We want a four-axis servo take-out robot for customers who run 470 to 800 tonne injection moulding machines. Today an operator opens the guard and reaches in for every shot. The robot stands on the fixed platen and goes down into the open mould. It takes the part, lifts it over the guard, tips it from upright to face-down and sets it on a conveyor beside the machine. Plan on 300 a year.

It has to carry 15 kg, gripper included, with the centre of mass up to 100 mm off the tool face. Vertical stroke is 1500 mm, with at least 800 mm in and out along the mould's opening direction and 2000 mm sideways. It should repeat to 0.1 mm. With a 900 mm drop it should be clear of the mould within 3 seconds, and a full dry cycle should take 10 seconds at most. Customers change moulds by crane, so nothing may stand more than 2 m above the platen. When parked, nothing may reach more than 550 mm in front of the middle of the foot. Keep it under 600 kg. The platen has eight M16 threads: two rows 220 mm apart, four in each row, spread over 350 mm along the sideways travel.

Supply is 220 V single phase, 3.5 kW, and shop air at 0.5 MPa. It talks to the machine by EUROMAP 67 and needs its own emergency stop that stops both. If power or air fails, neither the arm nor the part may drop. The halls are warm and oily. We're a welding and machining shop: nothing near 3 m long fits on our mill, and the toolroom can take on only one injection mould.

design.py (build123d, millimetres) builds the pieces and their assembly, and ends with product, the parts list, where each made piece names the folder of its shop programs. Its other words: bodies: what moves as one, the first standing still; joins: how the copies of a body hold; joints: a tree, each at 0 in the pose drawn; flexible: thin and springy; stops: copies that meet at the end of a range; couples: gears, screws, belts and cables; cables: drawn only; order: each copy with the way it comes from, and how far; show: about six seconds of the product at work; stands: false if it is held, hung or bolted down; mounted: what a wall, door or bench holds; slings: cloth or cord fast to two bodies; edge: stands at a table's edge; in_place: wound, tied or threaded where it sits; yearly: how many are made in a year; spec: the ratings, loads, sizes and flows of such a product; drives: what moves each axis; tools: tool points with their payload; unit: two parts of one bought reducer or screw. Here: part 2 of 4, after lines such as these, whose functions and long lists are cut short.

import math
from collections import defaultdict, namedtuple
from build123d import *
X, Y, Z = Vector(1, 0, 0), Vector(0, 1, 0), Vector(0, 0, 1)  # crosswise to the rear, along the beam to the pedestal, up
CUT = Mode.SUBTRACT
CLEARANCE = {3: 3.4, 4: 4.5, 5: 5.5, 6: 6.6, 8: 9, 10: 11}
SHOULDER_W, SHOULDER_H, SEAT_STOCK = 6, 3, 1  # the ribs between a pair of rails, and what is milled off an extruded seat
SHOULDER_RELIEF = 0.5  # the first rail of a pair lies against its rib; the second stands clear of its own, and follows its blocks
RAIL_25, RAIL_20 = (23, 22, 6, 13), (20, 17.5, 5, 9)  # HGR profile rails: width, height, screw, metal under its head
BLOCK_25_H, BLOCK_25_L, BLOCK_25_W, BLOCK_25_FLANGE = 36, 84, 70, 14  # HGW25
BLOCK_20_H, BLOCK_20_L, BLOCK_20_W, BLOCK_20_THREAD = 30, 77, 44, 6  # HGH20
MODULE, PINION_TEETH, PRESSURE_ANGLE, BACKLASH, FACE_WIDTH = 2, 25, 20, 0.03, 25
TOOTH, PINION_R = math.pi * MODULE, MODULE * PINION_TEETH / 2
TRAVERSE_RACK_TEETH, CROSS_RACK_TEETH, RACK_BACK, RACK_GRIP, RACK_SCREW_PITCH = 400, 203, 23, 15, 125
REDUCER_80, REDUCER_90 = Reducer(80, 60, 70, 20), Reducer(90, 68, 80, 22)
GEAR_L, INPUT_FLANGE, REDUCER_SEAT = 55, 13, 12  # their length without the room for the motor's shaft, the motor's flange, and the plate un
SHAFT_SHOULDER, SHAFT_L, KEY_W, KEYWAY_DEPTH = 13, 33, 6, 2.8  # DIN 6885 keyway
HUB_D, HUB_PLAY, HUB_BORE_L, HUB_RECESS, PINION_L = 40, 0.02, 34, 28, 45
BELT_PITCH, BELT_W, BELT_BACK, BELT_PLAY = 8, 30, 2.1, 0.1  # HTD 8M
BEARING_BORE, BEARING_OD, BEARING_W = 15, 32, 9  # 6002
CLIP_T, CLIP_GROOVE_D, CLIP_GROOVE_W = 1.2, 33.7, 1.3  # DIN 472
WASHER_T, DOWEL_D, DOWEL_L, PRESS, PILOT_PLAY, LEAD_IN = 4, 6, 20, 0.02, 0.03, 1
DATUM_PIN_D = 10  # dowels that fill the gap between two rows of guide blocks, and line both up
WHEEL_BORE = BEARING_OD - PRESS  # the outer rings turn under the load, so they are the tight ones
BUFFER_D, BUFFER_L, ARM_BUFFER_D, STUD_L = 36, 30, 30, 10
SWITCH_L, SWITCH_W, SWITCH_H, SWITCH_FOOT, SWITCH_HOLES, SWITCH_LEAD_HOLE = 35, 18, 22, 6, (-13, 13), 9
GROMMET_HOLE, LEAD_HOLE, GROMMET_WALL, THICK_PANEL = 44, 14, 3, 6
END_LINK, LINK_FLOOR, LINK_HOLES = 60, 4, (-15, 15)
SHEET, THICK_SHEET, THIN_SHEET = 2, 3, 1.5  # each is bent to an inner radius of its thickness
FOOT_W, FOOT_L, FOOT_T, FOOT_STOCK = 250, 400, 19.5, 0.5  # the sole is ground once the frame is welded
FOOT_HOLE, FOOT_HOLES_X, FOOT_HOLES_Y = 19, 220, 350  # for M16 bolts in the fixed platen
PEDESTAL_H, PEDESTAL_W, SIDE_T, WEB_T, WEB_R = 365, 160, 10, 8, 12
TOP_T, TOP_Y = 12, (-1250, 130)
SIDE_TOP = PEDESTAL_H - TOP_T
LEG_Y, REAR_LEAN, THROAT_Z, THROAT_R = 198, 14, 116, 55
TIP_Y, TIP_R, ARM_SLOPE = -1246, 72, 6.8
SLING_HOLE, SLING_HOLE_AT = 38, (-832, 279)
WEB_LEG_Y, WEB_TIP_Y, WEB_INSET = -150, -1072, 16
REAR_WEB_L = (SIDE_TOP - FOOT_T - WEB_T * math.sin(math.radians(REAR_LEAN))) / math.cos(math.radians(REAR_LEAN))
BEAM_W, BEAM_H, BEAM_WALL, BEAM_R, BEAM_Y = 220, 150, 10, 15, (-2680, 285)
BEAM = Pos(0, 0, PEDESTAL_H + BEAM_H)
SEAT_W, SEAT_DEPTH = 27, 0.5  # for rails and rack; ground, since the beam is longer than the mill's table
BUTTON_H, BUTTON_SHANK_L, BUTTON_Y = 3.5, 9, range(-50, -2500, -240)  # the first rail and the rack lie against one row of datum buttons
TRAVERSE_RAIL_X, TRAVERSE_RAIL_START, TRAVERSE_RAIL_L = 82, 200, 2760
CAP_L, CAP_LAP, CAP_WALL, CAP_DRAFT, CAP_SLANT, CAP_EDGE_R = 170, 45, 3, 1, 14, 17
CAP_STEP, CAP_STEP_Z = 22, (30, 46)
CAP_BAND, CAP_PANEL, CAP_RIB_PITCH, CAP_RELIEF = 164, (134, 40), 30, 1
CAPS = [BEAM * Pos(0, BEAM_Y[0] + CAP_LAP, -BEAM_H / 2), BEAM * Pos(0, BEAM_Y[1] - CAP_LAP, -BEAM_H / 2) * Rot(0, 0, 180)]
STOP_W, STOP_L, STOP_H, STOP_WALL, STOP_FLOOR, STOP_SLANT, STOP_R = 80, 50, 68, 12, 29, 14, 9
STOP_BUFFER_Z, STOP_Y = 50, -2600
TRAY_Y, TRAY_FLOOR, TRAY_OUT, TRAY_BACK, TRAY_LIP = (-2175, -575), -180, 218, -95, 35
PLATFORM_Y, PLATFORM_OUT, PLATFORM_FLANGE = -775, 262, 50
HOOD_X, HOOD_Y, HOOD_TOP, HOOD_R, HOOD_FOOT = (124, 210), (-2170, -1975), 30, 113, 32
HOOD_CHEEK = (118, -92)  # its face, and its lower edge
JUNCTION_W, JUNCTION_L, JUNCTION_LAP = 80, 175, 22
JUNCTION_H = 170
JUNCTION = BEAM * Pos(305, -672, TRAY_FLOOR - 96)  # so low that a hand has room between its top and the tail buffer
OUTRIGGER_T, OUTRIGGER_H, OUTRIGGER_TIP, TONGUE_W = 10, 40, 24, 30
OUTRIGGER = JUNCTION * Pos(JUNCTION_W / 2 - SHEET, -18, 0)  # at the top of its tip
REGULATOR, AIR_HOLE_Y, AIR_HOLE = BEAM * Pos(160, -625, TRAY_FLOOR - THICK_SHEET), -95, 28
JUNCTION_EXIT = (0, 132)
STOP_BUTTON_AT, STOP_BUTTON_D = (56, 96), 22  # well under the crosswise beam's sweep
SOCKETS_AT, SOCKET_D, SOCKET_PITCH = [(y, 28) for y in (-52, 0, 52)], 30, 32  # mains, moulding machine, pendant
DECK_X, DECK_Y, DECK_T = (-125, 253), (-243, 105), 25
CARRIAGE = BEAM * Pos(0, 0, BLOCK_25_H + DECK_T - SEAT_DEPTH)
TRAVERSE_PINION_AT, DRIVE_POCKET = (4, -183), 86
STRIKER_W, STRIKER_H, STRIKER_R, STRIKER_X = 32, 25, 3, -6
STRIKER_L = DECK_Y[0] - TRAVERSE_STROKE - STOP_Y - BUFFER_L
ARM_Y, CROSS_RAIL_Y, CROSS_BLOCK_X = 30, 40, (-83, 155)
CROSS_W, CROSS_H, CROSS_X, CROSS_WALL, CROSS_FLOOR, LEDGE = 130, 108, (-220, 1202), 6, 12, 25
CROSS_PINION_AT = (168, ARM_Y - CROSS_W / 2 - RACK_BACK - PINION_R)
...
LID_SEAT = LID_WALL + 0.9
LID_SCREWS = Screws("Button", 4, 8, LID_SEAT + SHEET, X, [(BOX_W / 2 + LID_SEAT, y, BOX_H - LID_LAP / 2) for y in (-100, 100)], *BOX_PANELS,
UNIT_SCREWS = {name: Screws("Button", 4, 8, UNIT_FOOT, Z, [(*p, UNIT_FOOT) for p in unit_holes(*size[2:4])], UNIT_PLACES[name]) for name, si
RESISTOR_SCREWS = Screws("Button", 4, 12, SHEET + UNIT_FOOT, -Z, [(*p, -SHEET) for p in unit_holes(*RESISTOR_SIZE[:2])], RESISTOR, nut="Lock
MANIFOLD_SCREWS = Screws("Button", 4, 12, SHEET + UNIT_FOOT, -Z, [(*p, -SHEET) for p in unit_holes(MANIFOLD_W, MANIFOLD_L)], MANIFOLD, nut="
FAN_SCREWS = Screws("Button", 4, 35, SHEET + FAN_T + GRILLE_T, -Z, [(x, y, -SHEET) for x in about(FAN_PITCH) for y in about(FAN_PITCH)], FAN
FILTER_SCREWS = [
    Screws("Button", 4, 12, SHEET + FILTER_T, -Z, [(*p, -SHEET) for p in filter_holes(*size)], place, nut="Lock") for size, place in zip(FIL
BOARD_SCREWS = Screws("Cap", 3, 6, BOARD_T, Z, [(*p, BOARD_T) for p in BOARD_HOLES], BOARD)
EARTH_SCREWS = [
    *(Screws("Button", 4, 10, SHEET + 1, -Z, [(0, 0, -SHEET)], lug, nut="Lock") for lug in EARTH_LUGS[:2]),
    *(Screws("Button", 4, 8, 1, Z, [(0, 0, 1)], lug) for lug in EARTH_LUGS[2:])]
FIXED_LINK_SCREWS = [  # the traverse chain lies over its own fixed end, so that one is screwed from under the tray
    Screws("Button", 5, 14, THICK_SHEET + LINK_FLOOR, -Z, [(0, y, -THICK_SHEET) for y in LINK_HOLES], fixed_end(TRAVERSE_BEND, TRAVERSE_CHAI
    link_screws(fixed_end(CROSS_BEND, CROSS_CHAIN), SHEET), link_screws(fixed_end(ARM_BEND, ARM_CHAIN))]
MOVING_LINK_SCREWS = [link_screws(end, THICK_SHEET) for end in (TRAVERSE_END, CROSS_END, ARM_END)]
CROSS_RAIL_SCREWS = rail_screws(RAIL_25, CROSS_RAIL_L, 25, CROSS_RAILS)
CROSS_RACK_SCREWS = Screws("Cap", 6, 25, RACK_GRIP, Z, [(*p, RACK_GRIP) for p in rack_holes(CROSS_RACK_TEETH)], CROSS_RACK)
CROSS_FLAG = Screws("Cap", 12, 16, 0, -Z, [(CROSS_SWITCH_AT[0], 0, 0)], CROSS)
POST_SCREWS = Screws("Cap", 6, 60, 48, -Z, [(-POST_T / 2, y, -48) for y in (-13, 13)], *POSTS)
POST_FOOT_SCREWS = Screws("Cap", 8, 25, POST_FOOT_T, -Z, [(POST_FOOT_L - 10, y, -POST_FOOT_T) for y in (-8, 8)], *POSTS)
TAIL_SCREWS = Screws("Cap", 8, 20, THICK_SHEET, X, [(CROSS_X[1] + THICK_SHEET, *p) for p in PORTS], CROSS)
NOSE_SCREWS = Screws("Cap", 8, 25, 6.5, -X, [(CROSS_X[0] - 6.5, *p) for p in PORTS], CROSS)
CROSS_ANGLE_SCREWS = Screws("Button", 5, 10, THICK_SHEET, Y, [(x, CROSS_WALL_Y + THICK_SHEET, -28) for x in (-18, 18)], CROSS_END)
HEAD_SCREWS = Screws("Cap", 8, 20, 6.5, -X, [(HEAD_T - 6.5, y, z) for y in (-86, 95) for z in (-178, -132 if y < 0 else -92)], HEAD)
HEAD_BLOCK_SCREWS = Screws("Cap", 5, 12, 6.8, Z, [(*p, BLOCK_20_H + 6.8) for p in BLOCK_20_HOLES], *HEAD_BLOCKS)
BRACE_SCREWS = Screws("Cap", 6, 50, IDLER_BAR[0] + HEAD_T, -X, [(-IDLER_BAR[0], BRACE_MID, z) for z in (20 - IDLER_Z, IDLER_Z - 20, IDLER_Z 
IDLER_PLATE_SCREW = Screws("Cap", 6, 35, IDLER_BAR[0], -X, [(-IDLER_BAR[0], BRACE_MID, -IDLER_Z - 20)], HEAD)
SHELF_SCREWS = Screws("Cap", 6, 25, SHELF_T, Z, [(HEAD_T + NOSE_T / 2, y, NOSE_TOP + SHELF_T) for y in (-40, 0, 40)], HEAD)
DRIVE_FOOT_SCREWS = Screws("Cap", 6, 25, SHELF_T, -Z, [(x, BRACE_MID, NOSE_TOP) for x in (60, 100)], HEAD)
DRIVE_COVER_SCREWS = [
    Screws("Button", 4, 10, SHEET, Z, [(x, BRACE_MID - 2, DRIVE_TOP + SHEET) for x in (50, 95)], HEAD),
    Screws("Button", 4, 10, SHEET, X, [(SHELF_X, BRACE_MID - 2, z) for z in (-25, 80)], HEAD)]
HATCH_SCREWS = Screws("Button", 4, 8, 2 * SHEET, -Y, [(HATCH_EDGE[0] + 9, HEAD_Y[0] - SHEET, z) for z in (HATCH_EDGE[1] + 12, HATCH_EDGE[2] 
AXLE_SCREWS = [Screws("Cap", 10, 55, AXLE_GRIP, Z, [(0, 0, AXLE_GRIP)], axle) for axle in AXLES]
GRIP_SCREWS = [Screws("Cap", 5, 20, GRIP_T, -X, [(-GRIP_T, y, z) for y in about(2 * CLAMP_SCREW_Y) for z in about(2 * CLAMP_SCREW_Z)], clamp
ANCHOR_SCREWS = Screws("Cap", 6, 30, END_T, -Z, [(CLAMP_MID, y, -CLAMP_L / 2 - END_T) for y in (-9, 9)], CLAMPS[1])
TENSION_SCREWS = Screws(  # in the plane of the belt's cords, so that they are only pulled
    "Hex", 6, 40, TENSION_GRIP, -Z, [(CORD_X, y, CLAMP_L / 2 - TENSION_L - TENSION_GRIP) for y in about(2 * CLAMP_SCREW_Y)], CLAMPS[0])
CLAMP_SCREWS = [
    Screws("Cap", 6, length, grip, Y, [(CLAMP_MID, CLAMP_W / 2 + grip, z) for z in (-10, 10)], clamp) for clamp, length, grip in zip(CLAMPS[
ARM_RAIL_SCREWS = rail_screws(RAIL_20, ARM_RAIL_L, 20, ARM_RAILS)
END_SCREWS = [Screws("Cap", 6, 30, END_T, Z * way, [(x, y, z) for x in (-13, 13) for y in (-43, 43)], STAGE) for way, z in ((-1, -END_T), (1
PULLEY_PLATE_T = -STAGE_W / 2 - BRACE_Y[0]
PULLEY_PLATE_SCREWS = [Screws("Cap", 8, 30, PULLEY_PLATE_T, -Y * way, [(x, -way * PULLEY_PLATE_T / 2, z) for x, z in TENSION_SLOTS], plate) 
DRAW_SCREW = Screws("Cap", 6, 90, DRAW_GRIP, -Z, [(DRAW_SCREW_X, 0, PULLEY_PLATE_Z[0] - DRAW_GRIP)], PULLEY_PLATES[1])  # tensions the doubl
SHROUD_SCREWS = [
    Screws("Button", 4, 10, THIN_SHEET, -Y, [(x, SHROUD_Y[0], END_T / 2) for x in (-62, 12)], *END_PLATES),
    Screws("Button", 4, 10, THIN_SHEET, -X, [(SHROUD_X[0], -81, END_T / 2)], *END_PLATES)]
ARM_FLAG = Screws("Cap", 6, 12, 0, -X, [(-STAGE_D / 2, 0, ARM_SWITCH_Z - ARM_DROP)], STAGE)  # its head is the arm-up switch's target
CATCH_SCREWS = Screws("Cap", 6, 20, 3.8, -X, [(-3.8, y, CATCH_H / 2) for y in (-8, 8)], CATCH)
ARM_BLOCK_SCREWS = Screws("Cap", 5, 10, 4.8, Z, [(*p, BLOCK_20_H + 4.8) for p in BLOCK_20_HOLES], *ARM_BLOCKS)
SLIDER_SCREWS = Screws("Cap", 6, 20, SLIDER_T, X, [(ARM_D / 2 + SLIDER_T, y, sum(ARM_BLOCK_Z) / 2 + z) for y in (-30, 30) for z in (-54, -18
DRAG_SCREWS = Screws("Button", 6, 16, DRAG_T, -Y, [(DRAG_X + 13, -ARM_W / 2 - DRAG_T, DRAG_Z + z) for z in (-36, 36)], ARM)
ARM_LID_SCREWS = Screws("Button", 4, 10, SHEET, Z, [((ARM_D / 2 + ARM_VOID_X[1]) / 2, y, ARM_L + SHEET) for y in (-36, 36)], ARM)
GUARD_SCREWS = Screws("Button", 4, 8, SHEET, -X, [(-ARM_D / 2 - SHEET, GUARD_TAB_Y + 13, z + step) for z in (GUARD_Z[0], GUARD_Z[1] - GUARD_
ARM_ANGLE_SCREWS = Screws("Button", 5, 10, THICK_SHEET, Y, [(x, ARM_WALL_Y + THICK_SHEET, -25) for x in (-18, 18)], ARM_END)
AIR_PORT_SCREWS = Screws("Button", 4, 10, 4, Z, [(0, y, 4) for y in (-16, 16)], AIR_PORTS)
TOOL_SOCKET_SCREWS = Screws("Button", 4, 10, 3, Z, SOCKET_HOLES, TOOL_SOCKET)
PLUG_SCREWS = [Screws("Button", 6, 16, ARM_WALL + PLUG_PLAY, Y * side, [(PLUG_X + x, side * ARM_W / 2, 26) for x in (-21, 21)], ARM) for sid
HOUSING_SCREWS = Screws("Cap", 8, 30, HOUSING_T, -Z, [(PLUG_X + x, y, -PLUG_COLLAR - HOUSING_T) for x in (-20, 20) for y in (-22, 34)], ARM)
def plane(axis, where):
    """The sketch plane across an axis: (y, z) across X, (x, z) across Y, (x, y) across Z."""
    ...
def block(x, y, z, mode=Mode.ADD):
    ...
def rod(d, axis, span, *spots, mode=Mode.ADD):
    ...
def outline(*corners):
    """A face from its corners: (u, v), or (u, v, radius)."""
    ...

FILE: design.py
def prism(face, axis, span, mode=Mode.ADD):
    extrude(plane(axis, span[0]) * face, amount=span[1] - span[0], dir=axis, mode=mode)


def turned(*profile, mode=Mode.ADD):
    """Revolves (diameter, z) corners about z."""
    revolve(Plane.XZ * outline(*((d / 2, *rest) for d, *rest in profile)), Axis.Z, mode=mode)


def bent(line, t, axis, span):
    """Sheet that lies left of a line, bent at each corner to its inner radius (the thickness, unless the corner gives one)."""
    points = [Vector(*corner[:2]) for corner in line]
    lefts = [Z.cross((b - a).normalized()) for a, b in zip(points, points[1:])]
    near, far = [line[0][:2]], [tuple(points[0] + lefts[0] * t)[:2]]
    for corner, point, a, b in zip(line[1:], points[1:], lefts, lefts[1:]):
        r, turns_left = corner[2] if len(corner) > 2 else t, a.cross(b).Z > 0
        near.append((*corner[:2], r + t * turns_left))
        far.append((*tuple(point + (a + b) * (t / (1 + a.dot(b))))[:2], r + t * (not turns_left)))
    prism(outline(*near, line[-1][:2], tuple(points[-1] + lefts[-1] * t)[:2], *reversed(far)), axis, span)


def slots(length, width, angle, axis, span, spots):
    with BuildSketch(mode=Mode.PRIVATE) as pattern:
        with Locations(*spots):
            SlotCenterToCenter(length, width, rotation=angle)
    prism(pattern.sketch, axis, span, CUT)


def seat(d, place, depth):
    """A bore for a pilot, down from a place, with a lead-in at its mouth."""
    profile = outline((0, 0), (d / 2 + LEAD_IN, 0), (d / 2, -LEAD_IN), (d / 2, -depth), (0, -depth))
    revolve(place * (Plane.XZ * profile), Axis(place), mode=CUT)


def dowel_holes(datum, dowels, d, span):
    with Locations(*(datum.inverse() * dowel * Pos(0, 0, sum(span) / 2) for dowel in dowels)):
        Cylinder(d / 2, span[1] - span[0], mode=CUT)


def rail_seats(rail_y, rail):
    """The seats of the first and the second rail of a pair, each from its shoulder to its open side."""
    inner, outer = about(rail[0], rail_y)
    return [(-inner, -outer), (inner - SHOULDER_RELIEF, outer)]


def shoulders(rail_y, rail, stock):
    """The ribs between a pair of rails, across u and up from v = 0; with stock, also the pads that are milled down to the rails' seats."""
    inner, outer = about(rail[0], rail_y)
    back = [(inner - SHOULDER_W, 0), (inner - SHOULDER_W, SHOULDER_H)]
    pad = [(inner + stock, SHOULDER_H), (inner + stock, stock), (outer, stock), (outer, 0)]
    ribs = [back + (pad if stock else [(abs(face), SHOULDER_H), (abs(face), 0)]) for face, _ in rail_seats(rail_y, rail)]
    return [[(side * u, v) for u, v in rib] for side, rib in zip((-1, 1), ribs)]


# ---------------------------------------------------------------- pedestal and traverse beam
def make_foot_plate(stock=0):
    with BuildPart() as foot:
        with BuildSketch(plane(Z, -stock)):
            RectangleRounded(FOOT_W, FOOT_L, 5)
            with GridLocations(FOOT_HOLES_X, FOOT_HOLES_Y / 3, 2, 4):
                Circle(FOOT_HOLE / 2, mode=CUT)
        extrude(amount=FOOT_T + stock)
    return foot.part


def underside(y):
    """Height of the pedestal's sloping lower edge."""
    return THROAT_Z + (-LEG_Y - y) * math.tan(math.radians(ARM_SLOPE))


def make_pedestal_side():
    heel = LEG_Y - (SIDE_TOP - FOOT_T) * math.tan(math.radians(REAR_LEAN))
    with BuildPart() as side:
        prism(outline((LEG_Y, FOOT_T), (heel, SIDE_TOP), (TIP_Y, SIDE_TOP), (TIP_Y, underside(TIP_Y), TIP_R), (-LEG_Y, THROAT_Z, THROAT_R), (-LEG_Y, FOOT_T)), X, (0, SIDE_T))
        rod(SLING_HOLE, X, (0, SIDE_T), SLING_HOLE_AT, mode=CUT)
    return side.part


def make_front_web():
    with BuildPart() as web:
        line = [(WEB_TIP_Y, SIDE_TOP), (WEB_TIP_Y, underside(WEB_TIP_Y) + WEB_INSET, WEB_R), (WEB_LEG_Y, underside(WEB_LEG_Y) + WEB_INSET, WEB_R), (WEB_LEG_Y, FOOT_T)]
        bent(line, WEB_T, X, about(PEDESTAL_W - 2 * SIDE_T))
    return web.part


def make_rear_web():
    with BuildPart() as web:
        block(about(PEDESTAL_W - 2 * SIDE_T), (0, WEB_T), (0, REAR_WEB_L))
    return web.part


def make_top_plate():
    with BuildPart() as plate:
        with BuildSketch():
            with Locations((0, sum(TOP_Y) / 2)):
                RectangleRounded(BEAM_W, TOP_Y[1] - TOP_Y[0], 5)
        extrude(amount=TOP_T)
    return plate.part


def make_outrigger():
    """Carries the junction box from the pedestal's side, and takes the blow on its stop button."""
    root = within(OUTRIGGER, Pos(PEDESTAL_W / 2, 0, 0)).X
    with BuildPart() as bar:
        prism(outline((root, 0), (root, -OUTRIGGER_H), (0, -OUTRIGGER_TIP), (0, 0)), Y, about(OUTRIGGER_T))
        TONGUE_SCREW.tap(OUTRIGGER)
    return bar.part


def traverse_seats():
    """Spans along x of the seats of both rails and the rack."""
    return [about(SEAT_W, x) for x in (-TRAVERSE_RAIL_X, TRAVERSE_RAIL_X, RACK_EDGE + (RACK_BACK + MODULE) / 2)]


def make_traverse_beam():
    with BuildPart() as beam:
        with BuildSketch(plane(Y, BEAM_Y[0])):
            with Locations((0, -BEAM_H / 2)):
                RectangleRounded(BEAM_W, BEAM_H, BEAM_R)
                RectangleRounded(BEAM_W - 2 * BEAM_WALL, BEAM_H - 2 * BEAM_WALL, BEAM_R - BEAM_WALL, mode=CUT)
        extrude(amount=BEAM_Y[1] - BEAM_Y[0], dir=Y)
        for across in traverse_seats():
            block(across, BEAM_Y, (-SEAT_DEPTH, 0), CUT)
        dowel_holes(BEAM, DATUM_BUTTONS, DATUM_PIN_D - PRESS, (-BEAM_WALL, 0))
        for screws in (TRAVERSE_RAIL_SCREWS, TRAVERSE_RACK_SCREWS):
            screws.tap(BEAM, BEAM_WALL - SEAT_DEPTH)
        for screws in (STOP_SCREWS, CAP_SCREWS, TRAY_SCREWS, CHEEK_SCREWS, TRAVERSE_FLAG):
            screws.tap(BEAM, BEAM_WALL)
    return beam.part


def button_profile():
    head, shank = RACK_EDGE - RAIL_EDGE, DATUM_PIN_D + PRESS  # a turned shank scatters more than a ground pin, so it is tighter
    return [(shank - 1, -BUTTON_SHANK_L), (shank, 0.5 - BUTTON_SHANK_L), (shank, 0), (head, 0), (head, BUTTON_H)]


def make_datum_button():
    """Its head fills the gap between the first rail and the rack, and so keeps the mesh the same all along the beam."""
    with BuildPart() as button:
        turned((0, -BUTTON_SHANK_L), *button_profile(), (0, BUTTON_H))
    return button.part


def cap_body(wall):
    """The end cap's outside (wall 0) or its room: a drafted sleeve along -y, with a face that leans back at the bottom."""
    lean = math.tan(math.radians(CAP_DRAFT))
    with BuildPart() as body:
        for y in (0, -CAP_L - 10):
            grow = CAP_WALL - wall + 0.2 + (CAP_LAP + y) * lean
            with BuildSketch(plane(Y, y)):
                RectangleRounded(BEAM_W + 2 * grow, BEAM_H + 2 * grow, BEAM_R + CAP_WALL - wall)
        loft(ruled=True)
        split(bisect_by=cap_face().offset(-wall - CAP_RELIEF * bool(wall)), keep=Keep.BOTTOM)
        fillet(body.faces().sort_by(Axis.Y)[0].edges(), CAP_EDGE_R - wall)
    return body.part


def cap_face():
    slant = math.radians(CAP_SLANT)
    return Plane((0, BEAM_H / 2 * math.tan(slant) - CAP_L, 0), X, (0, -math.cos(slant), -math.sin(slant)))


def cap_outside():
    with BuildPart() as body:
        add(cap_body(0))
        with BuildSketch(cap_face()):
            Rectangle(CAP_BAND, 2 * BEAM_H)
        extrude(amount=CAP_RELIEF, dir=Y, mode=CUT)
        with BuildSketch(cap_face()):
            with Locations((0, 4)):
                RectangleRounded(*CAP_PANEL, 4)
            with GridLocations(CAP_RIB_PITCH, 96, 5, 2):
                SlotOverall(22, 7, rotation=90)
        extrude(amount=2 * CAP_RELIEF, dir=Y, mode=CUT)
    return body.part


def cap_step():
    """What the upper part of the cap's mouth is set back by."""
    with BuildPart() as step:
        prism(outline((0, CAP_STEP_Z[0]), (0, BEAM_H), (-CAP_STEP, BEAM_H), (-CAP_STEP, CAP_STEP_Z[1])), X, about(2 * BEAM_W))
    return step.part


def moulded_cap():
    with BuildPart() as cap:
        add(cap_outside())
        add(cap_body(CAP_WALL), mode=CUT)
        add(cap_step(), mode=CUT)
    return cap.part


def make_end_cap():
    with BuildPart() as cap:
        add(moulded_cap())
        CAP_SCREWS.bore(CAPS[0], CLEARANCE[5], -1, CAP_SEAT)
    return cap.part


def stop_section():
    return [(0, 0), (0, STOP_H), (STOP_SLANT - STOP_L, STOP_H), (-STOP_L, STOP_FLOOR), (-STOP_L, 0)]


def make_stop_bracket():
    with BuildPart() as stop:
        prism(outline(*stop_section()), X, about(STOP_W))
        inner = STOP_W / 2 - STOP_WALL
        prism(outline((-inner, -2 * STOP_L), (inner, -2 * STOP_L), (inner, -STOP_WALL, STOP_R), (-inner, -STOP_WALL, STOP_R)), Z, (STOP_FLOOR, STOP_H), CUT)
        rod(8, Y, (-STOP_WALL, 0), (0, STOP_BUFFER_Z), mode=CUT)
        STOP_SCREWS.clear(STOPS[0])
    return stop.part


def make_chain_tray():
    """A gutter behind the beam, whose floor widens and turns down to a flange for the junction box."""
    back, floor, t = BEAM_W / 2, TRAY_FLOOR - THICK_SHEET, THICK_SHEET
    with BuildPart() as tray:
        bent([(back, TRAY_BACK), (back, floor), (PLATFORM_OUT, floor), (PLATFORM_OUT, floor - PLATFORM_FLANGE)], t, Y, (PLATFORM_Y, TRAY_Y[1]))
        bent([(back, TRAY_BACK), (back, floor), (TRAY_OUT - 4 * t, floor)], t, Y, (TRAY_Y[0], PLATFORM_Y))
        bent([(back, TRAY_BACK), (back, floor), (TRAY_OUT, floor), (TRAY_OUT, floor + TRAY_LIP)], t, Y, (TRAY_Y[0], PLATFORM_Y - 20))
        rod(AIR_HOLE, Z, (floor, TRAY_FLOOR), tuple(within(BEAM, AIR_GROMMET))[:2], mode=CUT)
        for screws in (TRAY_SCREWS, HOOD_SCREWS, JUNCTION_SCREWS, REGULATOR_SCREWS, FIXED_LINK_SCREWS[0]):
            screws.clear(BEAM)
    return tray.part


def make_chain_hood():
    """Covers the chain's bend at the far end of the stroke."""
    t, (far, near), (x, low) = SHEET, HOOD_Y, HOOD_CHEEK
    with BuildPart() as hood:
        bent([(near, HOOD_TOP), (far, HOOD_TOP, HOOD_R), (far, TRAY_FLOOR), (far + HOOD_FOOT, TRAY_FLOOR)], t, X, HOOD_X)
        bent([(HOOD_X[1], HOOD_TOP), (x, HOOD_TOP), (x, low)], t, Y, (far + HOOD_R + 4 * t, near))
        prism(outline((near, HOOD_TOP - 3 * t), (far + 2 * t, HOOD_TOP - 3 * t, HOOD_R - t), (far + 2 * t, low), (near, low)), X, (x, x + t))
        for screws in (HOOD_SCREWS, CHEEK_SCREWS):
            screws.clear(BEAM)
    return hood.part


def make_junction_box():
    x, y, t = JUNCTION_W / 2, JUNCTION_L / 2 - SHEET, SHEET
    with BuildPart() as box:
        bent([(x - 2 * t, y), (-x, y), (-x, -y), (x - 2 * t, -y)], t, Z, (2 * t + 1, JUNCTION_H - 2 * t - 1))
        bent([(x - t, JUNCTION_H), (-x, JUNCTION_H), (-x, 0), (x - t, 0)], t, Y, about(2 * y - 4 * t - 2))
        rod(GROMMET_HOLE, X, (-x, t - x), JUNCTION_EXIT, mode=CUT)
        for screws in (JUNCTION_SCREWS, EARTH_SCREWS[0]):
            screws.clear(JUNCTION)
        for screws in JUNCTION_LID_SCREWS:
            screws.clinch(JUNCTION)
    return box.part


def make_junction_lid():
    x, y = JUNCTION_W / 2, JUNCTION_L / 2
    with BuildPart() as lid:
        bent([(x - JUNCTION_LAP, -y), (x, -y), (x, y), (x - JUNCTION_LAP, y)], SHEET, Z, (1, JUNCTION_H))
        rod(STOP_BUTTON_D + 0.5, X, (x - SHEET, x), STOP_BUTTON_AT, mode=CUT)
        rod(SOCKET_D + 1, X, (x - SHEET, x), *SOCKETS_AT, mode=CUT)
        tip = within(JUNCTION, OUTRIGGER)
        block((x - SHEET, x), about(TONGUE_W, tip.Y), (tip.Z - OUTRIGGER_TIP, 1))
        for screws in (*JUNCTION_LID_SCREWS, SOCKET_SCREWS, TONGUE_SCREW):
            screws.clear(JUNCTION)
    return lid.part


# ---------------------------------------------------------------- carriage
def make_carriage_plate():
    with BuildPart() as plate:
        block(DECK_X, DECK_Y, (-DECK_T, 0))
        fillet(plate.edges().filter_by(Axis.Z), 5)
        seat(REDUCER_80.pilot + PILOT_PLAY, Pos(*TRAVERSE_PINION_AT), DECK_T)
        rod(DRIVE_POCKET, Z, (-DECK_T, -REDUCER_SEAT), TRAVERSE_PINION_AT, mode=CUT)
        rod(12.5, Z, (-DECK_T, 0), SWITCH_LEAD_AT, mode=CUT)
        dowel_holes(CARRIAGE, DECK_PINS, DATUM_PIN_D - PRESS, (-2, DOWEL_L / 2))
        REDUCER_SCREWS[0].clear(CARRIAGE)
        for screws in (TRAVERSE_BLOCK_SCREWS, STAND_SCREWS):
            screws.clear(CARRIAGE, DECK_T - screws.grip)
        for screws in (CROSS_BLOCK_SCREWS, CARRIER_SCREWS, STRIKER_SCREWS, *COVER_SCREWS, *SWITCH_SCREWS[:2]):
            screws.tap(CARRIAGE)
    return plate.part


def make_striker():
    with BuildPart() as striker:
        block(about(STRIKER_W), (-STRIKER_L, 0), about(STRIKER_H))
        fillet(striker.edges().filter_by(Axis.Y), STRIKER_R)
        STRIKER_SCREWS.clear(STRIKER, STRIKER_L)
    return striker.part


def make_motor_stand():
    t, (back, lip) = REDUCER_SEAT, STAND_Y
    with BuildPart() as stand:
        block(about(STAND_L), STAND_Y, (0, STAND_H))
        block(about(STAND_L), (back + t, lip), (t, STAND_H - t), CUT)
        seat(REDUCER_80.pilot + PILOT_PLAY, Pos(0, 0, STAND_H), t)
        REDUCER_SCREWS[1].clear(STAND)
        STAND_SCREWS.tap(STAND, t)
        for screws in PINION_GUARD_SCREWS:
            screws.tap(STAND)
    return stand.part


def make_pinion_guard():
    """Closes an end of the stand round the rack, so that no finger is drawn into the mesh."""
    (back, lip), tips, wall = STAND_Y, PINION_R - MODULE - GUARD_GAP, PINION_R + RACK_BACK - GUARD_GAP
    low, high = BLOCK_25_H - GUARD_GAP, BLOCK_25_H + CROSS_FLOOR + FACE_WIDTH + GUARD_GAP
    with BuildPart() as guard:
        prism(outline((back, 1, 2), (lip, 1, 2), (lip, low, 2), (tips, low, 2), (tips, high, 2), (wall, high, 2), (wall, STAND_H, 2), (back, STAND_H, 2)), X, (0, SHEET))
        PINION_GUARD_SCREWS[0].clear(PINION_GUARDS[0])
    return guard.part


def make_pinion():
    """Module 2, on a hub that bears against the reducer shaft's shoulder."""
    length, alpha = PINION_L, math.radians(PRESSURE_ANGLE)
    base, root, tip = PINION_R * math.cos(alpha), PINION_R - 1.25 * MODULE, PINION_R + MODULE

    def flank(r, side, turn):
        roll = math.acos(min(base / r, 1))
        a = turn + side * ((TOOTH / 2 - BACKLASH) / 2 / PINION_R + math.tan(alpha) - alpha - math.tan(roll) + roll)
        return r * math.cos(a), r * math.sin(a)

    with BuildPart() as pinion:
        with BuildSketch(plane(Z, length - FACE_WIDTH)):
            with BuildLine():
                radii, step = [base + (tip - base) * k / 4 for k in range(5)], 2 * math.pi / PINION_TEETH
                for turn in (k * step for k in range(PINION_TEETH)):
                    Spline(*(flank(r, -1, turn) for r in radii))
                    Line(flank(tip, -1, turn), flank(tip, 1, turn))
                    Spline(*(flank(r, 1, turn) for r in reversed(radii)))
                    Polyline(flank(base, 1, turn), flank(root, 1, turn), flank(root, -1, turn + step), flank(base, -1, turn + step))
            make_face()
        extrude(amount=FACE_WIDTH)
        turned((0, 0), (HUB_D - 2, 0), (HUB_D, 1), (HUB_D, length - FACE_WIDTH), (0, length - FACE_WIDTH))
        hub_bore(REDUCER_80.shaft, length)
    return pinion.part


def hub_bore(shaft, length):
    """Bore, keyway and the recess for the shaft's end screw."""
    bore = shaft + HUB_PLAY
    turned((0, 0), (bore + 1, 0), (bore, 0.5), (bore, HUB_BORE_L), (HUB_RECESS, HUB_BORE_L), (HUB_RECESS, length), (0, length), mode=CUT)
    block((0, shaft / 2 + KEYWAY_DEPTH), about(KEY_W), (0, HUB_BORE_L), CUT)


def make_carriage_cover():
    t, (low, top), front = SHEET, COVER_Z, DECK_Y[0] - SHEET
    left, right = DECK_X[0] - t, DECK_X[1] + t
    with BuildPart() as cover:
        bent([(right, low), (right, top), (left, top, COVER_R), (left, low)], t, Y, (front + 2 * t + 1, COVER_Y))
        bent([(front + 3 * t, top), (front, top), (front, low)], t, X, (left + COVER_R + t + 1, right - 2 * t - 1))
        prism(outline((left, low), (right, low), (right, top - 4 * t), (left + COVER_R, top - 4 * t), (left, top - 4 * t - COVER_R)), Y, (front, front + t))
        for (x, y), reach in ((TRAVERSE_PINION_AT, 53), (CROSS_PINION_AT, 56)):  # the drives and their cables stand through the top
            block(about(REDUCER_80.width + 4, x), (y - reach, COVER_Y), (top - t, top), CUT)
        for k in range(CHEVRONS):
            x, z = CHEVRON_X + k * CHEVRON_PITCH, CHEVRON_Z
            prism(outline((x, z + 12), (x + 19, z), (x, z - 12), (x + 8, z)), Y, (front, front + t), CUT)
        slots(66, 16, 0, Y, (front, front + t), [(21, 12)])
        block(about(STRIKER_W + 2, STRIKER_X), (front, front + t), (low, 1), CUT)
        slots(5, 3, 90, X, (left, left + t), [(COVER_Y - 25 - 15 * k, top - 24) for k in range(9)])
        block((COVER_NOTCH[0], right), (front, COVER_Y), (low, COVER_NOTCH[1]), CUT)
        for spot in (within(CARRIAGE, place) for screws in COVER_SCREWS for place in screws.places):
            if spot.Y < DECK_Y[0]:
                slots(COVER_SLOT, CLEARANCE[4], 0, Y, (front, front + t), [(spot.X, spot.Z)])
            else:
                slots(COVER_SLOT, CLEARANCE[4], 0, X, about(2 * t, spot.X), [(spot.Y, spot.Z)])
    return cover.part


def make_box_carrier():
    with BuildPart() as bar:
        block(about(CARRIER_W), CARRIER_Y, (0, CARRIER_T))
        CARRIER_SCREWS.clear(CARRIERS[0])
        for screws in (BOX_SCREWS, CROSS_TRAY_SCREWS):
            screws.tap(CARRIERS[0], CARRIER_T)
        DRIVER_SCREWS.tap(CARRIERS[1])
    return bar.part


def make_chain_driver():
    """Hangs from the rear carrier and tows the traverse chain."""
    t = THICK_SHEET
    with BuildPart() as driver:
        bent([(-TRAVERSE_CHAIN[0] / 2, -t), (DRIVER_X.Y + t, -t), (DRIVER_X.Y + t, DRIVER_X.Z + CARRIER_T / 2 - 0.5)], t, X, about(END_LINK))
        DRIVER_SCREWS.clear(TRAVERSE_END)
        MOVING_LINK_SCREWS[0].clear(TRAVERSE_END)
    return driver.part


def make_cross_tray():
    (near, far), z = about(CROSS_TRAY_W, CROSS_CHAIN_Y), CARRIER_T
    with BuildPart() as tray:
        bent([(near, z + CROSS_TRAY_H), (near, z), (far, z), (far, z + CROSS_TRAY_H)], SHEET, X, CROSS_TRAY_X)
        block((CROSS_TRAY_X[0], CROSS_TRAY_NOTCH[0]), (far - SHEET, far), (z + CROSS_TRAY_NOTCH[1], z + CROSS_TRAY_H), CUT)
        for screws in (CROSS_TRAY_SCREWS, FIXED_LINK_SCREWS[1]):
            screws.clear(CARRIAGE)
    return tray.part

def make_control_box():
    y, t = BOX_L / 2, SHEET
    with BuildPart() as box:
        bent([(-y, BOX_H), (-y, 0), (y, 0), (y, BOX_BACK_H)], t, X, about(BOX_W))
        for x in about(BOX_W):  # clears the lid's round corners
            block(about(4 * t, x), about(BOX_L), (BOX_H - LID_LAP - t, BOX_H), CUT)
        vents = [(VENT_START[0] + i * VENT_PITCH[0], VENT_START[1] + j * VENT_PITCH[1]) for i in range(VENT_COLUMNS) for j in range(VENT_ROWS)]
        slots(19, 5, -52, Y, (-y, t - y), vents)
        for rise in range(-5 * FAN_SLOT_PITCH, 6 * FAN_SLOT_PITCH, FAN_SLOT_PITCH):
            run = round(math.sqrt((FAN_SIZE / 2 - 2) ** 2 - rise ** 2)) - FAN_BAR / 2 - FAN_SLOT
            slots(run, FAN_SLOT, 0, Y, (y - t, y), [(x, FAN_AT[1] + rise) for x in about(run + FAN_SLOT + FAN_BAR, FAN_AT[0])])
        rod(GROMMET_HOLE, Y, (-y, t - y), *BOX_OUTLETS, mode=CUT)
        rod(GROMMET_HOLE, Z, (0, t), BOX_INLET, mode=CUT)
        BOARD_SCREWS.bore(BOX, 4.2, BOARD_T, BOARD_T + BOARD_STANDOFF)
        for screws in (BOX_SCREWS, *PANEL_SCREWS, FAN_SCREWS, FILTER_SCREWS[0], EARTH_SCREWS[1]):
            screws.clear(BOX)
    return box.part


def make_backplate():
    with BuildPart() as plate:
        with BuildSketch():
            RectangleRounded(BACKPLATE_W, BACKPLATE_L, 5)
        extrude(amount=BACKPLATE_T)
        rod(INLET_NOTCH, Z, (0, BACKPLATE_T), BOX_INLET, mode=CUT)
        block(about(INLET_NOTCH, BOX_INLET[0]), (BOX_INLET[1], BACKPLATE_L), (0, BACKPLATE_T), CUT)
        BOX_SCREWS.clear(BACKPLATE)
        for screws in UNIT_SCREWS.values():
            screws.tap(BACKPLATE, BACKPLATE_T)
    return plate.part


def side_panel():
    x, y = BOX_W / 2, BOX_L / 2 - SHEET
    with BuildPart() as panel:
        bent([(x - BOX_LIP, -y), (x, -y), (x, y), (x - BOX_LIP, y)], SHEET, Z, (2 * SHEET + 0.5, BOX_H))
        for screws in (*PANEL_SCREWS, LID_SCREWS):
            screws.clinch(BOX)
    return panel.part


def make_box_panel():
    """Lets the cooling air in, and carries the valve manifold."""
    wall, middle = (BOX_W / 2 - SHEET, BOX_W / 2), within(BOX, MANIFOLD)
    with BuildPart() as panel:
        add(side_panel())
        slots(52, 5, 0, X, wall, INLET_SLOTS)
        with BuildSketch(plane(X, wall[0])):
            with Locations((middle.Y, middle.Z)):
                RectangleRounded(*MANIFOLD_WINDOW, 3)
        extrude(amount=SHEET, mode=CUT)
        MANIFOLD_SCREWS.clear(BOX)
        FILTER_SCREWS[1].clear(BOX)
    return panel.part


def make_resistor_panel():
    spot = within(BOX_PANELS[1], LEAD_GROMMET)
    with BuildPart() as panel:
        add(side_panel())
        rod(LEAD_HOLE, X, (spot.X - SHEET, spot.X), (spot.Y, spot.Z), mode=CUT)
        RESISTOR_SCREWS.clear(BOX_PANELS[1])
    return panel.part


def lid_body(wall, skirt=LID_LAP):
    """The lid's inside (wall 0) or outside: a drafted skirt that sits on the box's rim, and a hipped roof with a trough."""
    flare = skirt * math.tan(math.radians(LID_DRAFT))
    (wide, narrow, depth), roof = LID_TROUGH, LID_H - LID_WALL + wall
    with BuildPart() as body:
        for z, grow, r in ((-skirt, flare + 0.1, 4), (wall * 0.25, 0.1, 4), (roof, -LID_TAPER - wall * 0.35, 14)):
            with BuildSketch(plane(Z, z)):
                RectangleRounded(BOX_W + 2 * (grow + wall), BOX_L + 2 * (grow + wall), r + wall)
        loft(ruled=True)
        side = [(narrow / 2, roof - depth, 20 - wall), (wide - narrow / 2, roof + depth)]
        prism(outline(*side, *((-x, *rest) for x, *rest in reversed(side))), Y, about(BOX_L), CUT)
        top = body.edges().filter_by_position(Axis.Z, roof - depth - 1, roof + 1)
        fillet([edge for edge in top if abs(edge.center().X) > wide / 2 + 1 or edge.length < wide], 8 + wall)  # the rim, not the trough's lips
    return body.part


def make_box_lid():
    with BuildPart() as lid:
        add(lid_body(LID_WALL))
        add(lid_body(0), mode=CUT)
        LID_SCREWS.bore(BOX * Pos(0, 0, BOX_H), CLEARANCE[4], -1, LID_SEAT + 1)
    return lid.part


def make_relay_board():
    with BuildPart() as board:
        with BuildSketch():
            Rectangle(BOARD_W, BOARD_H)
            with Locations(*BOARD_HOLES):
                Circle(BOARD_HOLE / 2, mode=CUT)
        extrude(amount=BOARD_T)
    return board.part


# ---------------------------------------------------------------- crosswise beam and head
def cross_section(stock=0):
    y, inner = CROSS_W / 2, CROSS_W / 2 - CROSS_WALL
    boss, low, high, roof = PORTS[2][0] - PORT_BOSS, PORTS[0][1] + PORT_BOSS, PORTS[1][1] - PORT_BOSS, CROSS_H - CROSS_WALL
    half = [(boss, CROSS_FLOOR, 1.5), (boss, low, 6), (inner, low, 3), (inner, high, 3), (boss, high, 6), (boss, roof, 3)]
    with BuildSketch() as section:
        add(outline((-y - LEDGE, 0), (y, 0), (y, CROSS_H, 4), (-y, CROSS_H, 4), (-y, CROSS_FLOOR), (-y - LEDGE, CROSS_FLOOR)))
        add(outline(*half, *((-u, v, r) for u, v, r in reversed(half))), mode=CUT)
        for rib in shoulders(CROSS_RAIL_Y, RAIL_25, stock):
            add(outline(*((u, -v) for u, v in rib)))
        if stock:
            with Locations((-y, CROSS_FLOOR)):
                Rectangle(stock, RACK_PAD_H, align=(Align.MAX, Align.MIN))
        with Locations(*PORTS):
            Circle(PORT_D / 2, mode=CUT)
    return section.sketch


def make_crosswise_beam():
    with BuildPart() as beam:
        prism(cross_section(), X, CROSS_X)
        for screws in (CROSS_RAIL_SCREWS, CROSS_RACK_SCREWS, POST_SCREWS, POST_FOOT_SCREWS, CROSS_FLAG):
            screws.tap(CROSS, CROSS_FLOOR)
        for screws in (NOSE_SCREWS, TAIL_SCREWS):
            screws.tap(CROSS, PORT_THREAD)
        CROSS_ANGLE_SCREWS.tap(CROSS, CROSS_WALL)
        dowel_holes(CROSS, NOSE_DOWELS, DOWEL_D - PRESS, (DOWEL_L / 2, DOWEL_L + 2))
        rod(CABLE_HOLE, Y, (CROSS_W / 2 - CROSS_WALL, CROSS_W / 2), *CROSS_CABLE_HOLES, mode=CUT)
    return beam.part


def make_tail_plate():
    y = CROSS_W / 2
    with BuildPart() as plate:
        prism(outline((-y, 1), (y, 1), (y, CROSS_H, 4), (-y, CROSS_H, 4)), X, (0, THICK_SHEET))
        TAIL_SCREWS.clear(CROSS * Pos(CROSS_X[1], 0, 0))
    return plate.part


def make_buffer_post():
    half = [(-POST_T, POST_W / 2, 2), (0, POST_W / 2), (POST_FOOT_TAPER, POST_FOOT_W / 2, 10), (POST_FOOT_L, POST_FOOT_W / 2, 2)]
    with BuildPart() as post:
        prism(outline(*half, *((x, -y, *r) for x, y, *r in reversed(half))), Z, (-POST_H, 0))
        block((0, POST_FOOT_L), about(POST_W), (-POST_H, -POST_FOOT_T), CUT)
        rod(8, X, (-POST_T, 0), (0, POST_BUFFER_Z), mode=CUT)
        POST_SCREWS.clear(POSTS[0], POST_H)
        POST_FOOT_SCREWS.clear(POSTS[0])
    return post.part


def chain_angle(end, wall_y, width, leg, wall_screws, link_screws):
    """An angle on a beam's side that carries a chain's moving end."""
    with BuildPart() as angle:
        bent([(width / 2, 0), (wall_y, 0), (wall_y, -leg)], THICK_SHEET, X, about(END_LINK))
        wall_screws.clear(end)
        link_screws.clear(end)
    return angle.part


def make_cross_chain_angle():
    return chain_angle(CROSS_END, CROSS_WALL_Y, CROSS_CHAIN[0], 40, CROSS_ANGLE_SCREWS, MOVING_LINK_SCREWS[1])


def make_arm_chain_angle():
    return chain_angle(ARM_END, ARM_WALL_Y, ARM_CHAIN[0], 36, ARM_ANGLE_SCREWS, MOVING_LINK_SCREWS[2])


def make_nose_plate():
    second = within(HEAD, NOSE_DOWELS[1])
    with BuildPart() as plate:
        block((HEAD_T, HEAD_T + NOSE_T), (HEAD_Y[0], NOSE_Y_END), (HEAD_Z[0], NOSE_TOP))
        block((HEAD_T, HEAD_T + NOSE_T), about(WINDOW_W, BELT_Y), (NOSE_NOTCH_Z, NOSE_TOP), CUT)
        fillet(plate.edges().filter_by(Axis.X), 2)
        NOSE_SCREWS.clear(HEAD, NOSE_T)
        HEAD_SCREWS.tap(HEAD, NOSE_T)
        SHELF_SCREWS.tap(HEAD)
        dowel_holes(HEAD, HEAD_DOWELS, DOWEL_D - PRESS, (DOWEL_L / 2, DOWEL_L / 2 + NOSE_T))
        dowel_holes(HEAD, NOSE_DOWELS[:1], DOWEL_D + PRESS, (DOWEL_L / 2 - NOSE_T, DOWEL_L / 2))
        slots(NOSE_SLOT_RUN, DOWEL_D + PRESS, 0, X, (HEAD_T, HEAD_T + NOSE_T), [(second.Y, second.Z)])
    return plate.part


def make_head_plate():
    with BuildPart() as plate:
        with BuildSketch(Plane.YZ):
            with Locations((sum(HEAD_Y) / 2, sum(HEAD_Z) / 2)):
                RectangleRounded(HEAD_Y[1] - HEAD_Y[0], HEAD_Z[1] - HEAD_Z[0], 3)
            with Locations((BELT_Y + 1, 0)):  # the belt passes here to the drive pulley
                RectangleRounded(WINDOW_W, WINDOW_H, 9, mode=CUT)
        extrude(amount=HEAD_T)
        for screws in (HEAD_SCREWS, HEAD_BLOCK_SCREWS):
            screws.clear(HEAD, HEAD_T)
        BRACE_SCREWS.clear(HEAD)
        dowel_holes(HEAD, HEAD_DOWELS, DOWEL_D + PRESS, (DOWEL_L / 2 - HEAD_T, DOWEL_L / 2))
        dowel_holes(HEAD, HEAD_PINS, DATUM_PIN_D - PRESS, (DOWEL_L / 2 - HEAD_T, DOWEL_L / 2))
        for screws in (IDLER_PLATE_SCREW, FIXED_LINK_SCREWS[2], EARTH_SCREWS[2]):
            screws.tap(HEAD, HEAD_T)
    return plate.part


def make_head_shelf():
    with BuildPart() as shelf:
        block((HEAD_T, SHELF_X), (HEAD_Y[0], SHELF_Y_END), (NOSE_TOP, NOSE_TOP + SHELF_T))
        block((HEAD_T, SHELF_NOTCH_X), about(WINDOW_W, BELT_Y), (NOSE_TOP, NOSE_TOP + SHELF_T), CUT)
        fillet(shelf.edges().filter_by(Axis.Z), 2)
        for screws in (SHELF_SCREWS, DRIVE_FOOT_SCREWS):
            screws.clear(HEAD)
    return shelf.part


def make_drive_plate():
    with BuildPart() as plate:
        block((HEAD_T, SHELF_X - SHEET), BRACE_Y, (NOSE_TOP + SHELF_T, DRIVE_TOP))
        fillet(plate.edges().filter_by(Axis.Y), 3)
        seat(REDUCER_90.pilot + PILOT_PLAY, HEAD.inverse() * LIFT_DRIVE, REDUCER_SEAT)
        REDUCER_SCREWS[2].clear(HEAD)
        for screws in (BRACE_SCREWS, DRIVE_FOOT_SCREWS, *DRIVE_COVER_SCREWS):
            screws.tap(HEAD)
    return plate.part


def make_idler_plate():
    """Carries both idlers, and reaches forward to the doubling belt's fixed clamp."""
    (depth, height), reach = IDLER_BAR, within(HEAD, CLAMPS[2]).X - 1
    half = [(0, height / 2, 2), (-depth, height / 2, 2), (-depth, CLAMP_L / 2, 7), (reach, CLAMP_L / 2, 2)]
    with BuildPart() as plate:
        prism(outline(*half, *((x, -z, r) for x, z, r in reversed(half))), Y, BRACE_Y)
        for screws in (BRACE_SCREWS, IDLER_PLATE_SCREW):
            screws.clear(HEAD)
        for screws in AXLE_SCREWS[:2]:
            screws.tap(HEAD, BRACE_Y[1] - BRACE_Y[0])
        CLAMP_SCREWS[0].clear(HEAD, 10)
    return plate.part


def make_drive_cover():
    t, face, low, top = SHEET, HEAD_Y[0], NOSE_TOP + SHELF_T + 4, DRIVE_TOP + SHEET
    with BuildPart() as cover:
        bent([(HEAD_T + 1, face), (SHELF_X, face), (SHELF_X, BRACE_Y[1])], t, Z, (low, top - 2 * t - 1))
        bent([(BRACE_Y[1], top), (face, top), (face, low)], t, X, (HEAD_T + 1, SHELF_X - 2 * t - 1))
        rod(56, Y, (face, face + t), LIFT_PULLEY_AT, mode=CUT)
        slots(24, 7, 0, Y, (face, face + t), [(36, low + 11)])
        for screws in DRIVE_COVER_SCREWS:
            screws.clear(HEAD)
        HATCH_SCREWS.clinch(HEAD)
    return cover.part


def make_pulley_hatch():
    (x, low, high), middle = HATCH_EDGE, LIFT_PULLEY_AT[1]
    with BuildPart() as hatch:
        prism(outline((x, low, 3), (HATCH_NOSE, middle - 27, HATCH_R), (HATCH_NOSE, middle + 27, HATCH_R), (x, high, 3)), Y, (HEAD_Y[0] - SHEET, HEAD_Y[0]))
        HATCH_SCREWS.clear(HEAD)
    return hatch.part


def bearing_bore():
    """Two bearings side by side, between a shoulder and a circlip."""
    start, end = BEARING_SEAT
    turned((0, 0), (WHEEL_SHOULDER_D, 0), (WHEEL_SHOULDER_D, start), (WHEEL_BORE, start), (WHEEL_BORE, end), (CLIP_GROOVE_D, end), (CLIP_GROOVE_D, end + CLIP_GROOVE_W),
           (WHEEL_BORE, end + CLIP_GROOVE_W), (WHEEL_BORE, WHEEL_W - 1), (BEARING_OD + 2, WHEEL_W), (0, WHEEL_W), mode=CUT)


def make_idler():
    start, end = BELT_TRACK
    with BuildPart() as idler:
        turned((0, 0), (IDLER_FLANGE_D, 0), (IDLER_FLANGE_D, start), (IDLER_D, start), (IDLER_D, end), (IDLER_FLANGE_D, end), (IDLER_FLANGE_D, WHEEL_W), (0, WHEEL_W))
        bearing_bore()
    return idler.part


def sleeve_profile():
    end = SLEEVE_L + 2 * BEARING_W - 0.3  # short of the bearings, so that the washer clamps their inner rings
    return [(SLEEVE_COLLAR, 0), (SLEEVE_COLLAR, SLEEVE_L), (BEARING_BORE, SLEEVE_L), (BEARING_BORE, end - 0.5), (BEARING_BORE - 1, end)]


def make_axle_sleeve():
    with BuildPart() as sleeve:
        turned((SLEEVE_BORE, 0), *sleeve_profile(), (SLEEVE_BORE, sleeve_profile()[-1][1]))
    return sleeve.part


def make_clamp_block():
    """Holds a belt's back in its recess; tapped in one end as the upper anchor, and in one side for the doubling belt."""
    with BuildPart() as clamp:
        block((0, CLAMP_T), about(CLAMP_W), about(CLAMP_L))
        fillet(clamp.edges().filter_by(Axis.X), 2)
        block((0, BELT_RECESS), about(CLAMP_CHANNEL), about(CLAMP_L), CUT)
        GRIP_SCREWS[1].tap(CLAMPS[1], CLAMP_T)
        ANCHOR_SCREWS.tap(CLAMPS[1])
        CLAMP_SCREWS[1].tap(CLAMPS[3])
    return clamp.part


def make_tension_block():
    """The lift belt's lower anchor: a clamp with an ear on each side of the belt, for the screws that draw it tight."""
    top, bottom = CLAMP_L / 2, CLAMP_L / 2 - TENSION_L
    with BuildPart() as anchor:
        block((-GRIP_T, CLAMP_T), about(CLAMP_W), (bottom, top))
        fillet(anchor.edges().filter_by(Axis.X), 2)
        block((-GRIP_T, 0), about(CLAMP_W), (bottom + TENSION_EAR, top), CUT)
        block((-GRIP_T, BELT_RECESS), about(CLAMP_CHANNEL), (bottom, top), CUT)
        GRIP_SCREWS[0].tap(CLAMPS[0], CLAMP_T)
        TENSION_SCREWS.tap(CLAMPS[0], adjust=TENSION_TRAVEL)
    return anchor.part


def grip_teeth():
    return [(k - (GRIP_TEETH - 1) / 2) * BELT_PITCH for k in range(GRIP_TEETH)]


def make_grip_plate():  # grooved for the teeth of an 8M belt
    with BuildPart() as plate:
        block((-GRIP_T, 0), about(CLAMP_W), about(CLAMP_L))
        fillet(plate.edges().filter_by(Axis.X), 2)
        slots(2 * GRIP_GROOVE[1] - GRIP_GROOVE[0], GRIP_GROOVE[0], 0, Y, about(CLAMP_W), [(0, z) for z in grip_teeth()])
        GRIP_SCREWS[0].clear(CLAMPS[0])
    return plate.part


# ---------------------------------------------------------------- arm
def stage_section(stock=0):
    with BuildSketch() as section:
        RectangleRounded(STAGE_D, STAGE_W, 2)
        RectangleRounded(*STAGE_VOID, 3, mode=CUT)
        for rib in shoulders(ARM_RAIL_Y, RAIL_20, stock):
            for side in (-1, 1):
                add(outline(*((side * (STAGE_D / 2 + v), u) for u, v in rib)))
    return section.sketch


def make_first_stage():
    with BuildPart() as stage:
        prism(stage_section(), Z, (0, STAGE_L))
        for screws in (ARM_RAIL_SCREWS, ARM_FLAG):
            screws.tap(STAGE, (STAGE_D - STAGE_VOID[0]) / 2)
        for screws in PULLEY_PLATE_SCREWS:
            screws.tap(STAGE, (STAGE_W - STAGE_VOID[1]) / 2 + 1)
        for screws in END_SCREWS:
            screws.tap(STAGE)
    return stage.part


def make_stage_end_plate():
    """Closes the stage, and carries a belt anchor, buffers and the cover."""
    x, y, (bx, by) = STAGE_D / 2 + SHOULDER_H, STAGE_W / 2 + 2, STAGE_BUFFER_AT
    front, side, tongue, tip = SHROUD_X[0] + THIN_SHEET, SHROUD_Y[0] + THIN_SHEET, 17, CATCH_X - ARM_BUFFER_D / 2
    with BuildPart() as plate:
        prism(outline((-x, y, 4), (-x, CATCH_TONGUE, 7), (tip, CATCH_TONGUE, 7), (tip, -CATCH_TONGUE, 7), (-x, -CATCH_TONGUE, 7),
                      (-x, SHROUD_Y[1] - 2, 7), (front, SHROUD_Y[1] - 2, 3), (front, side, 4), (x + 5, side, 3), (x + 5, by - tongue, 7),
                      (bx + tongue, by - tongue, 12), (bx + tongue, by + tongue, 12), (x, by + tongue, 7), (x, y, 4)), Z, (0, END_T))
        rod(8, Z, (0, END_T), STAGE_BUFFER_AT, (CATCH_X, 0), mode=CUT)
        END_SCREWS[0].clear(END_PLATES[0])
        TENSION_SCREWS.clear(END_PLATES[0])
        for screws in (ANCHOR_SCREWS, DRAW_SCREW):
            screws.clear(END_PLATES[1])
        for screws in SHROUD_SCREWS:
            screws.tap(END_PLATES[0])
    return plate.part


def make_pulley_plate():
    """Carries a doubling pulley, and slides in its slots as the draw screw tensions the belt."""
    span = about(PULLEY_PLATE_T)
    with BuildPart() as plate:
        block(PULLEY_PLATE_X, span, PULLEY_PLATE_Z)
        fillet(plate.edges().filter_by(Axis.Y), 6)
        rod(10, Y, span, mode=CUT)
        slots(6, CLEARANCE[8], 90, Y, span, TENSION_SLOTS)
        DRAW_SCREW.tap(PULLEY_PLATES[1], adjust=TENSION_TRAVEL)
    return plate.part


def make_arm_cover():
    t, (front, rear), (side, back) = THIN_SHEET, SHROUD_X, SHROUD_Y

    def groups(spot, count):
        return [(spot[0], spot[1] + i * SLOT_GROUP_PITCH + j * SLOT_PITCH) for i in range(count) for j in range(SLOTS)]

    with BuildPart() as cover:
        bent([(front, back), (front, side), (rear, side)], t, Z, (-END_T, STAGE_L + END_T))
        slots(SIDE_SLOT_RUN * math.sqrt(2), SLOT_W, 45, Y, (side, side + t), groups(SIDE_SLOT_AT, 3))
        slots(FRONT_SLOT_RUN * math.sqrt(2), SLOT_W - 1, -45, X, (front, front + t), groups(FRONT_SLOT_AT, 2))
        for screws in SHROUD_SCREWS:
            screws.clear(STAGE)
    return cover.part


def arm_section():
    with BuildSketch() as section:
        RectangleRounded(ARM_D, ARM_W, 5)
        with Locations((PLUG_X, 0)):
            RectangleRounded(ARM_VOID_X[1] - ARM_VOID_X[0], ARM_W - 2 * ARM_WALL, 3, mode=CUT)
    return section.sketch


def make_second_stage():
    wall = (ARM_W / 2 - ARM_WALL, ARM_W / 2)
    with BuildPart() as arm:
        prism(arm_section(), Z, (0, ARM_L))
        SLIDER_SCREWS.tap(ARM, ARM_D / 2 - ARM_VOID_X[1])
        GUARD_SCREWS.tap(ARM, ARM_D / 2 + ARM_VOID_X[0])
        for screws in (DRAG_SCREWS, ARM_ANGLE_SCREWS, AIR_PORT_SCREWS, TOOL_SOCKET_SCREWS):
            screws.tap(ARM, ARM_WALL)
        for screws in PLUG_SCREWS:
            screws.clear(ARM)
        ARM_LID_SCREWS.tap(ARM)
        rod(CABLE_HOLE, Y, wall, ARM_CABLE_HOLE, mode=CUT)
        rod(11, Y, wall, *((x, AIR_PORTS_Z) for x in AIR_PORTS_X), mode=CUT)
        rod(SOCKET_D + 1, Y, wall, (0, TOOL_SOCKET_Z), mode=CUT)
        rod(4, Y, (-wall[1], -wall[0]), *CLIP_HOLES, mode=CUT)
        rod(SWITCH_LEAD_HOLE, X, (ARM_VOID_X[1], ARM_D / 2), (0, ARM_SWITCH_Z), mode=CUT)
    return arm.part


def make_arm_lid():
    with BuildPart() as lid:
        with BuildSketch():
            RectangleRounded(ARM_D, ARM_W, 5)
        extrude(amount=SHEET)
        ARM_LID_SCREWS.clear(ARM * Pos(0, 0, ARM_L))
    return lid.part


def make_slider_plate():
    with BuildPart() as plate:
        block((0, SLIDER_T), about(2 * ARM_RAIL_Y + BLOCK_20_W), about(SLIDER_L))
        fillet(plate.edges().filter_by(Axis.X), 4)
        for screws in (ARM_BLOCK_SCREWS, CATCH_SCREWS):
            screws.clear(SLIDER, SLIDER_T)
        SLIDER_SCREWS.clear(SLIDER)
        SWITCH_SCREWS[2].tap(SLIDER, SLIDER_T)
        dowel_holes(SLIDER, SLIDER_PINS, DATUM_PIN_D - PRESS, (0, SLIDER_T))
        rod(SWITCH_LEAD_HOLE, X, (0, SLIDER_T), (0, within(SLIDER, SWITCHES[2]).Z), mode=CUT)
    return plate.part


def make_catch_block():
    """Runs between the first stage's front rails, and lands on the buffer at their foot."""
    with BuildPart() as catch:
        block((0, CATCH_T), about(CATCH_W), (0, CATCH_H))
        CATCH_SCREWS.tap(CATCH, CATCH_T)
    return catch.part


def make_drag_plate():
    """Ties the second stage to the doubling belt's clamp, round the edge of the cover."""
    boss = BELT_Y + CLAMP_W / 2 + ARM_W / 2
    with BuildPart() as plate:
        block((DRAG_X, DRAG_FACE + 2), (boss, 0), about(DRAG_H))
        fillet(plate.edges().filter_by(Axis.Y), 3)
        block((DRAG_X, DRAG_STEP), (boss, -DRAG_T), about(DRAG_H), CUT)
        rod(DOG_D - PRESS, X, (DRAG_X, DRAG_X + DOG_DEPTH + 2), (-DRAG_T / 2, 0), mode=CUT)
        DRAG_SCREWS.clear(DRAG)
        CLAMP_SCREWS[1].clear(DRAG, 12)
    return plate.part


def make_chain_guard():
    t, (inner, outer), height = SHEET, GUARD_Y, GUARD_Z[1] - GUARD_Z[0]
    with BuildPart() as guard:
        bent([(GUARD_RETURN, outer), (-t, outer), (-t, GUARD_TAB_Y)], t, Z, (0, height))
        block((-t, 0), (GUARD_TAB_Y, inner), (GUARD_TAB, height - GUARD_TAB), CUT)
        fillet([edge for edge in guard.edges().filter_by(Axis.X) if edge.center().Y < inner + 1], GUARD_R)
        slots(52, 6, -45, X, (-t, 0), [(115, 135 + 24 * k) for k in range(4)])
        slots(42, 6, 0, X, (-t, 0), [(120, z) for z in (32, 46)])
        GUARD_SCREWS.clear(GUARD)
    return guard.part

def make_arm_plug():
    with BuildPart() as plug:
        with BuildSketch():
            RectangleRounded(ARM_D, ARM_W, 5)
        extrude(amount=-PLUG_COLLAR)
        with BuildSketch():
            with Locations((PLUG_X, 0)):
                RectangleRounded(ARM_VOID_X[1] - ARM_VOID_X[0] - 2 * PLUG_PLAY, ARM_W - 2 * ARM_WALL - 2 * PLUG_PLAY, 5)
        extrude(amount=PLUG_L)
        chamfer(plug.edges().group_by(Axis.Z)[-1], LEAD_IN)
        rod(PLUG_BORE, Z, (-PLUG_COLLAR, PLUG_L), PLUG_BORE_AT, mode=CUT)
        dowel_holes(ARM, PLUG_DOWELS, DOWEL_D - PRESS, (DOWEL_L / 2, DOWEL_L + 2))
        for screws in (*PLUG_SCREWS, HOUSING_SCREWS, EARTH_SCREWS[3]):
            screws.tap(ARM)
    return plug.part


# ---------------------------------------------------------------- wrist
HOUSING_TOP, HOUSING_END = -WRIST_AT[2] - PLUG_COLLAR, ARM_W / 2 - WRIST_AT[1]
WRIST_CABLE_AT = (PLUG_BORE_AT[0] - WRIST_AT[0], PLUG_BORE_AT[1] - WRIST_AT[1])
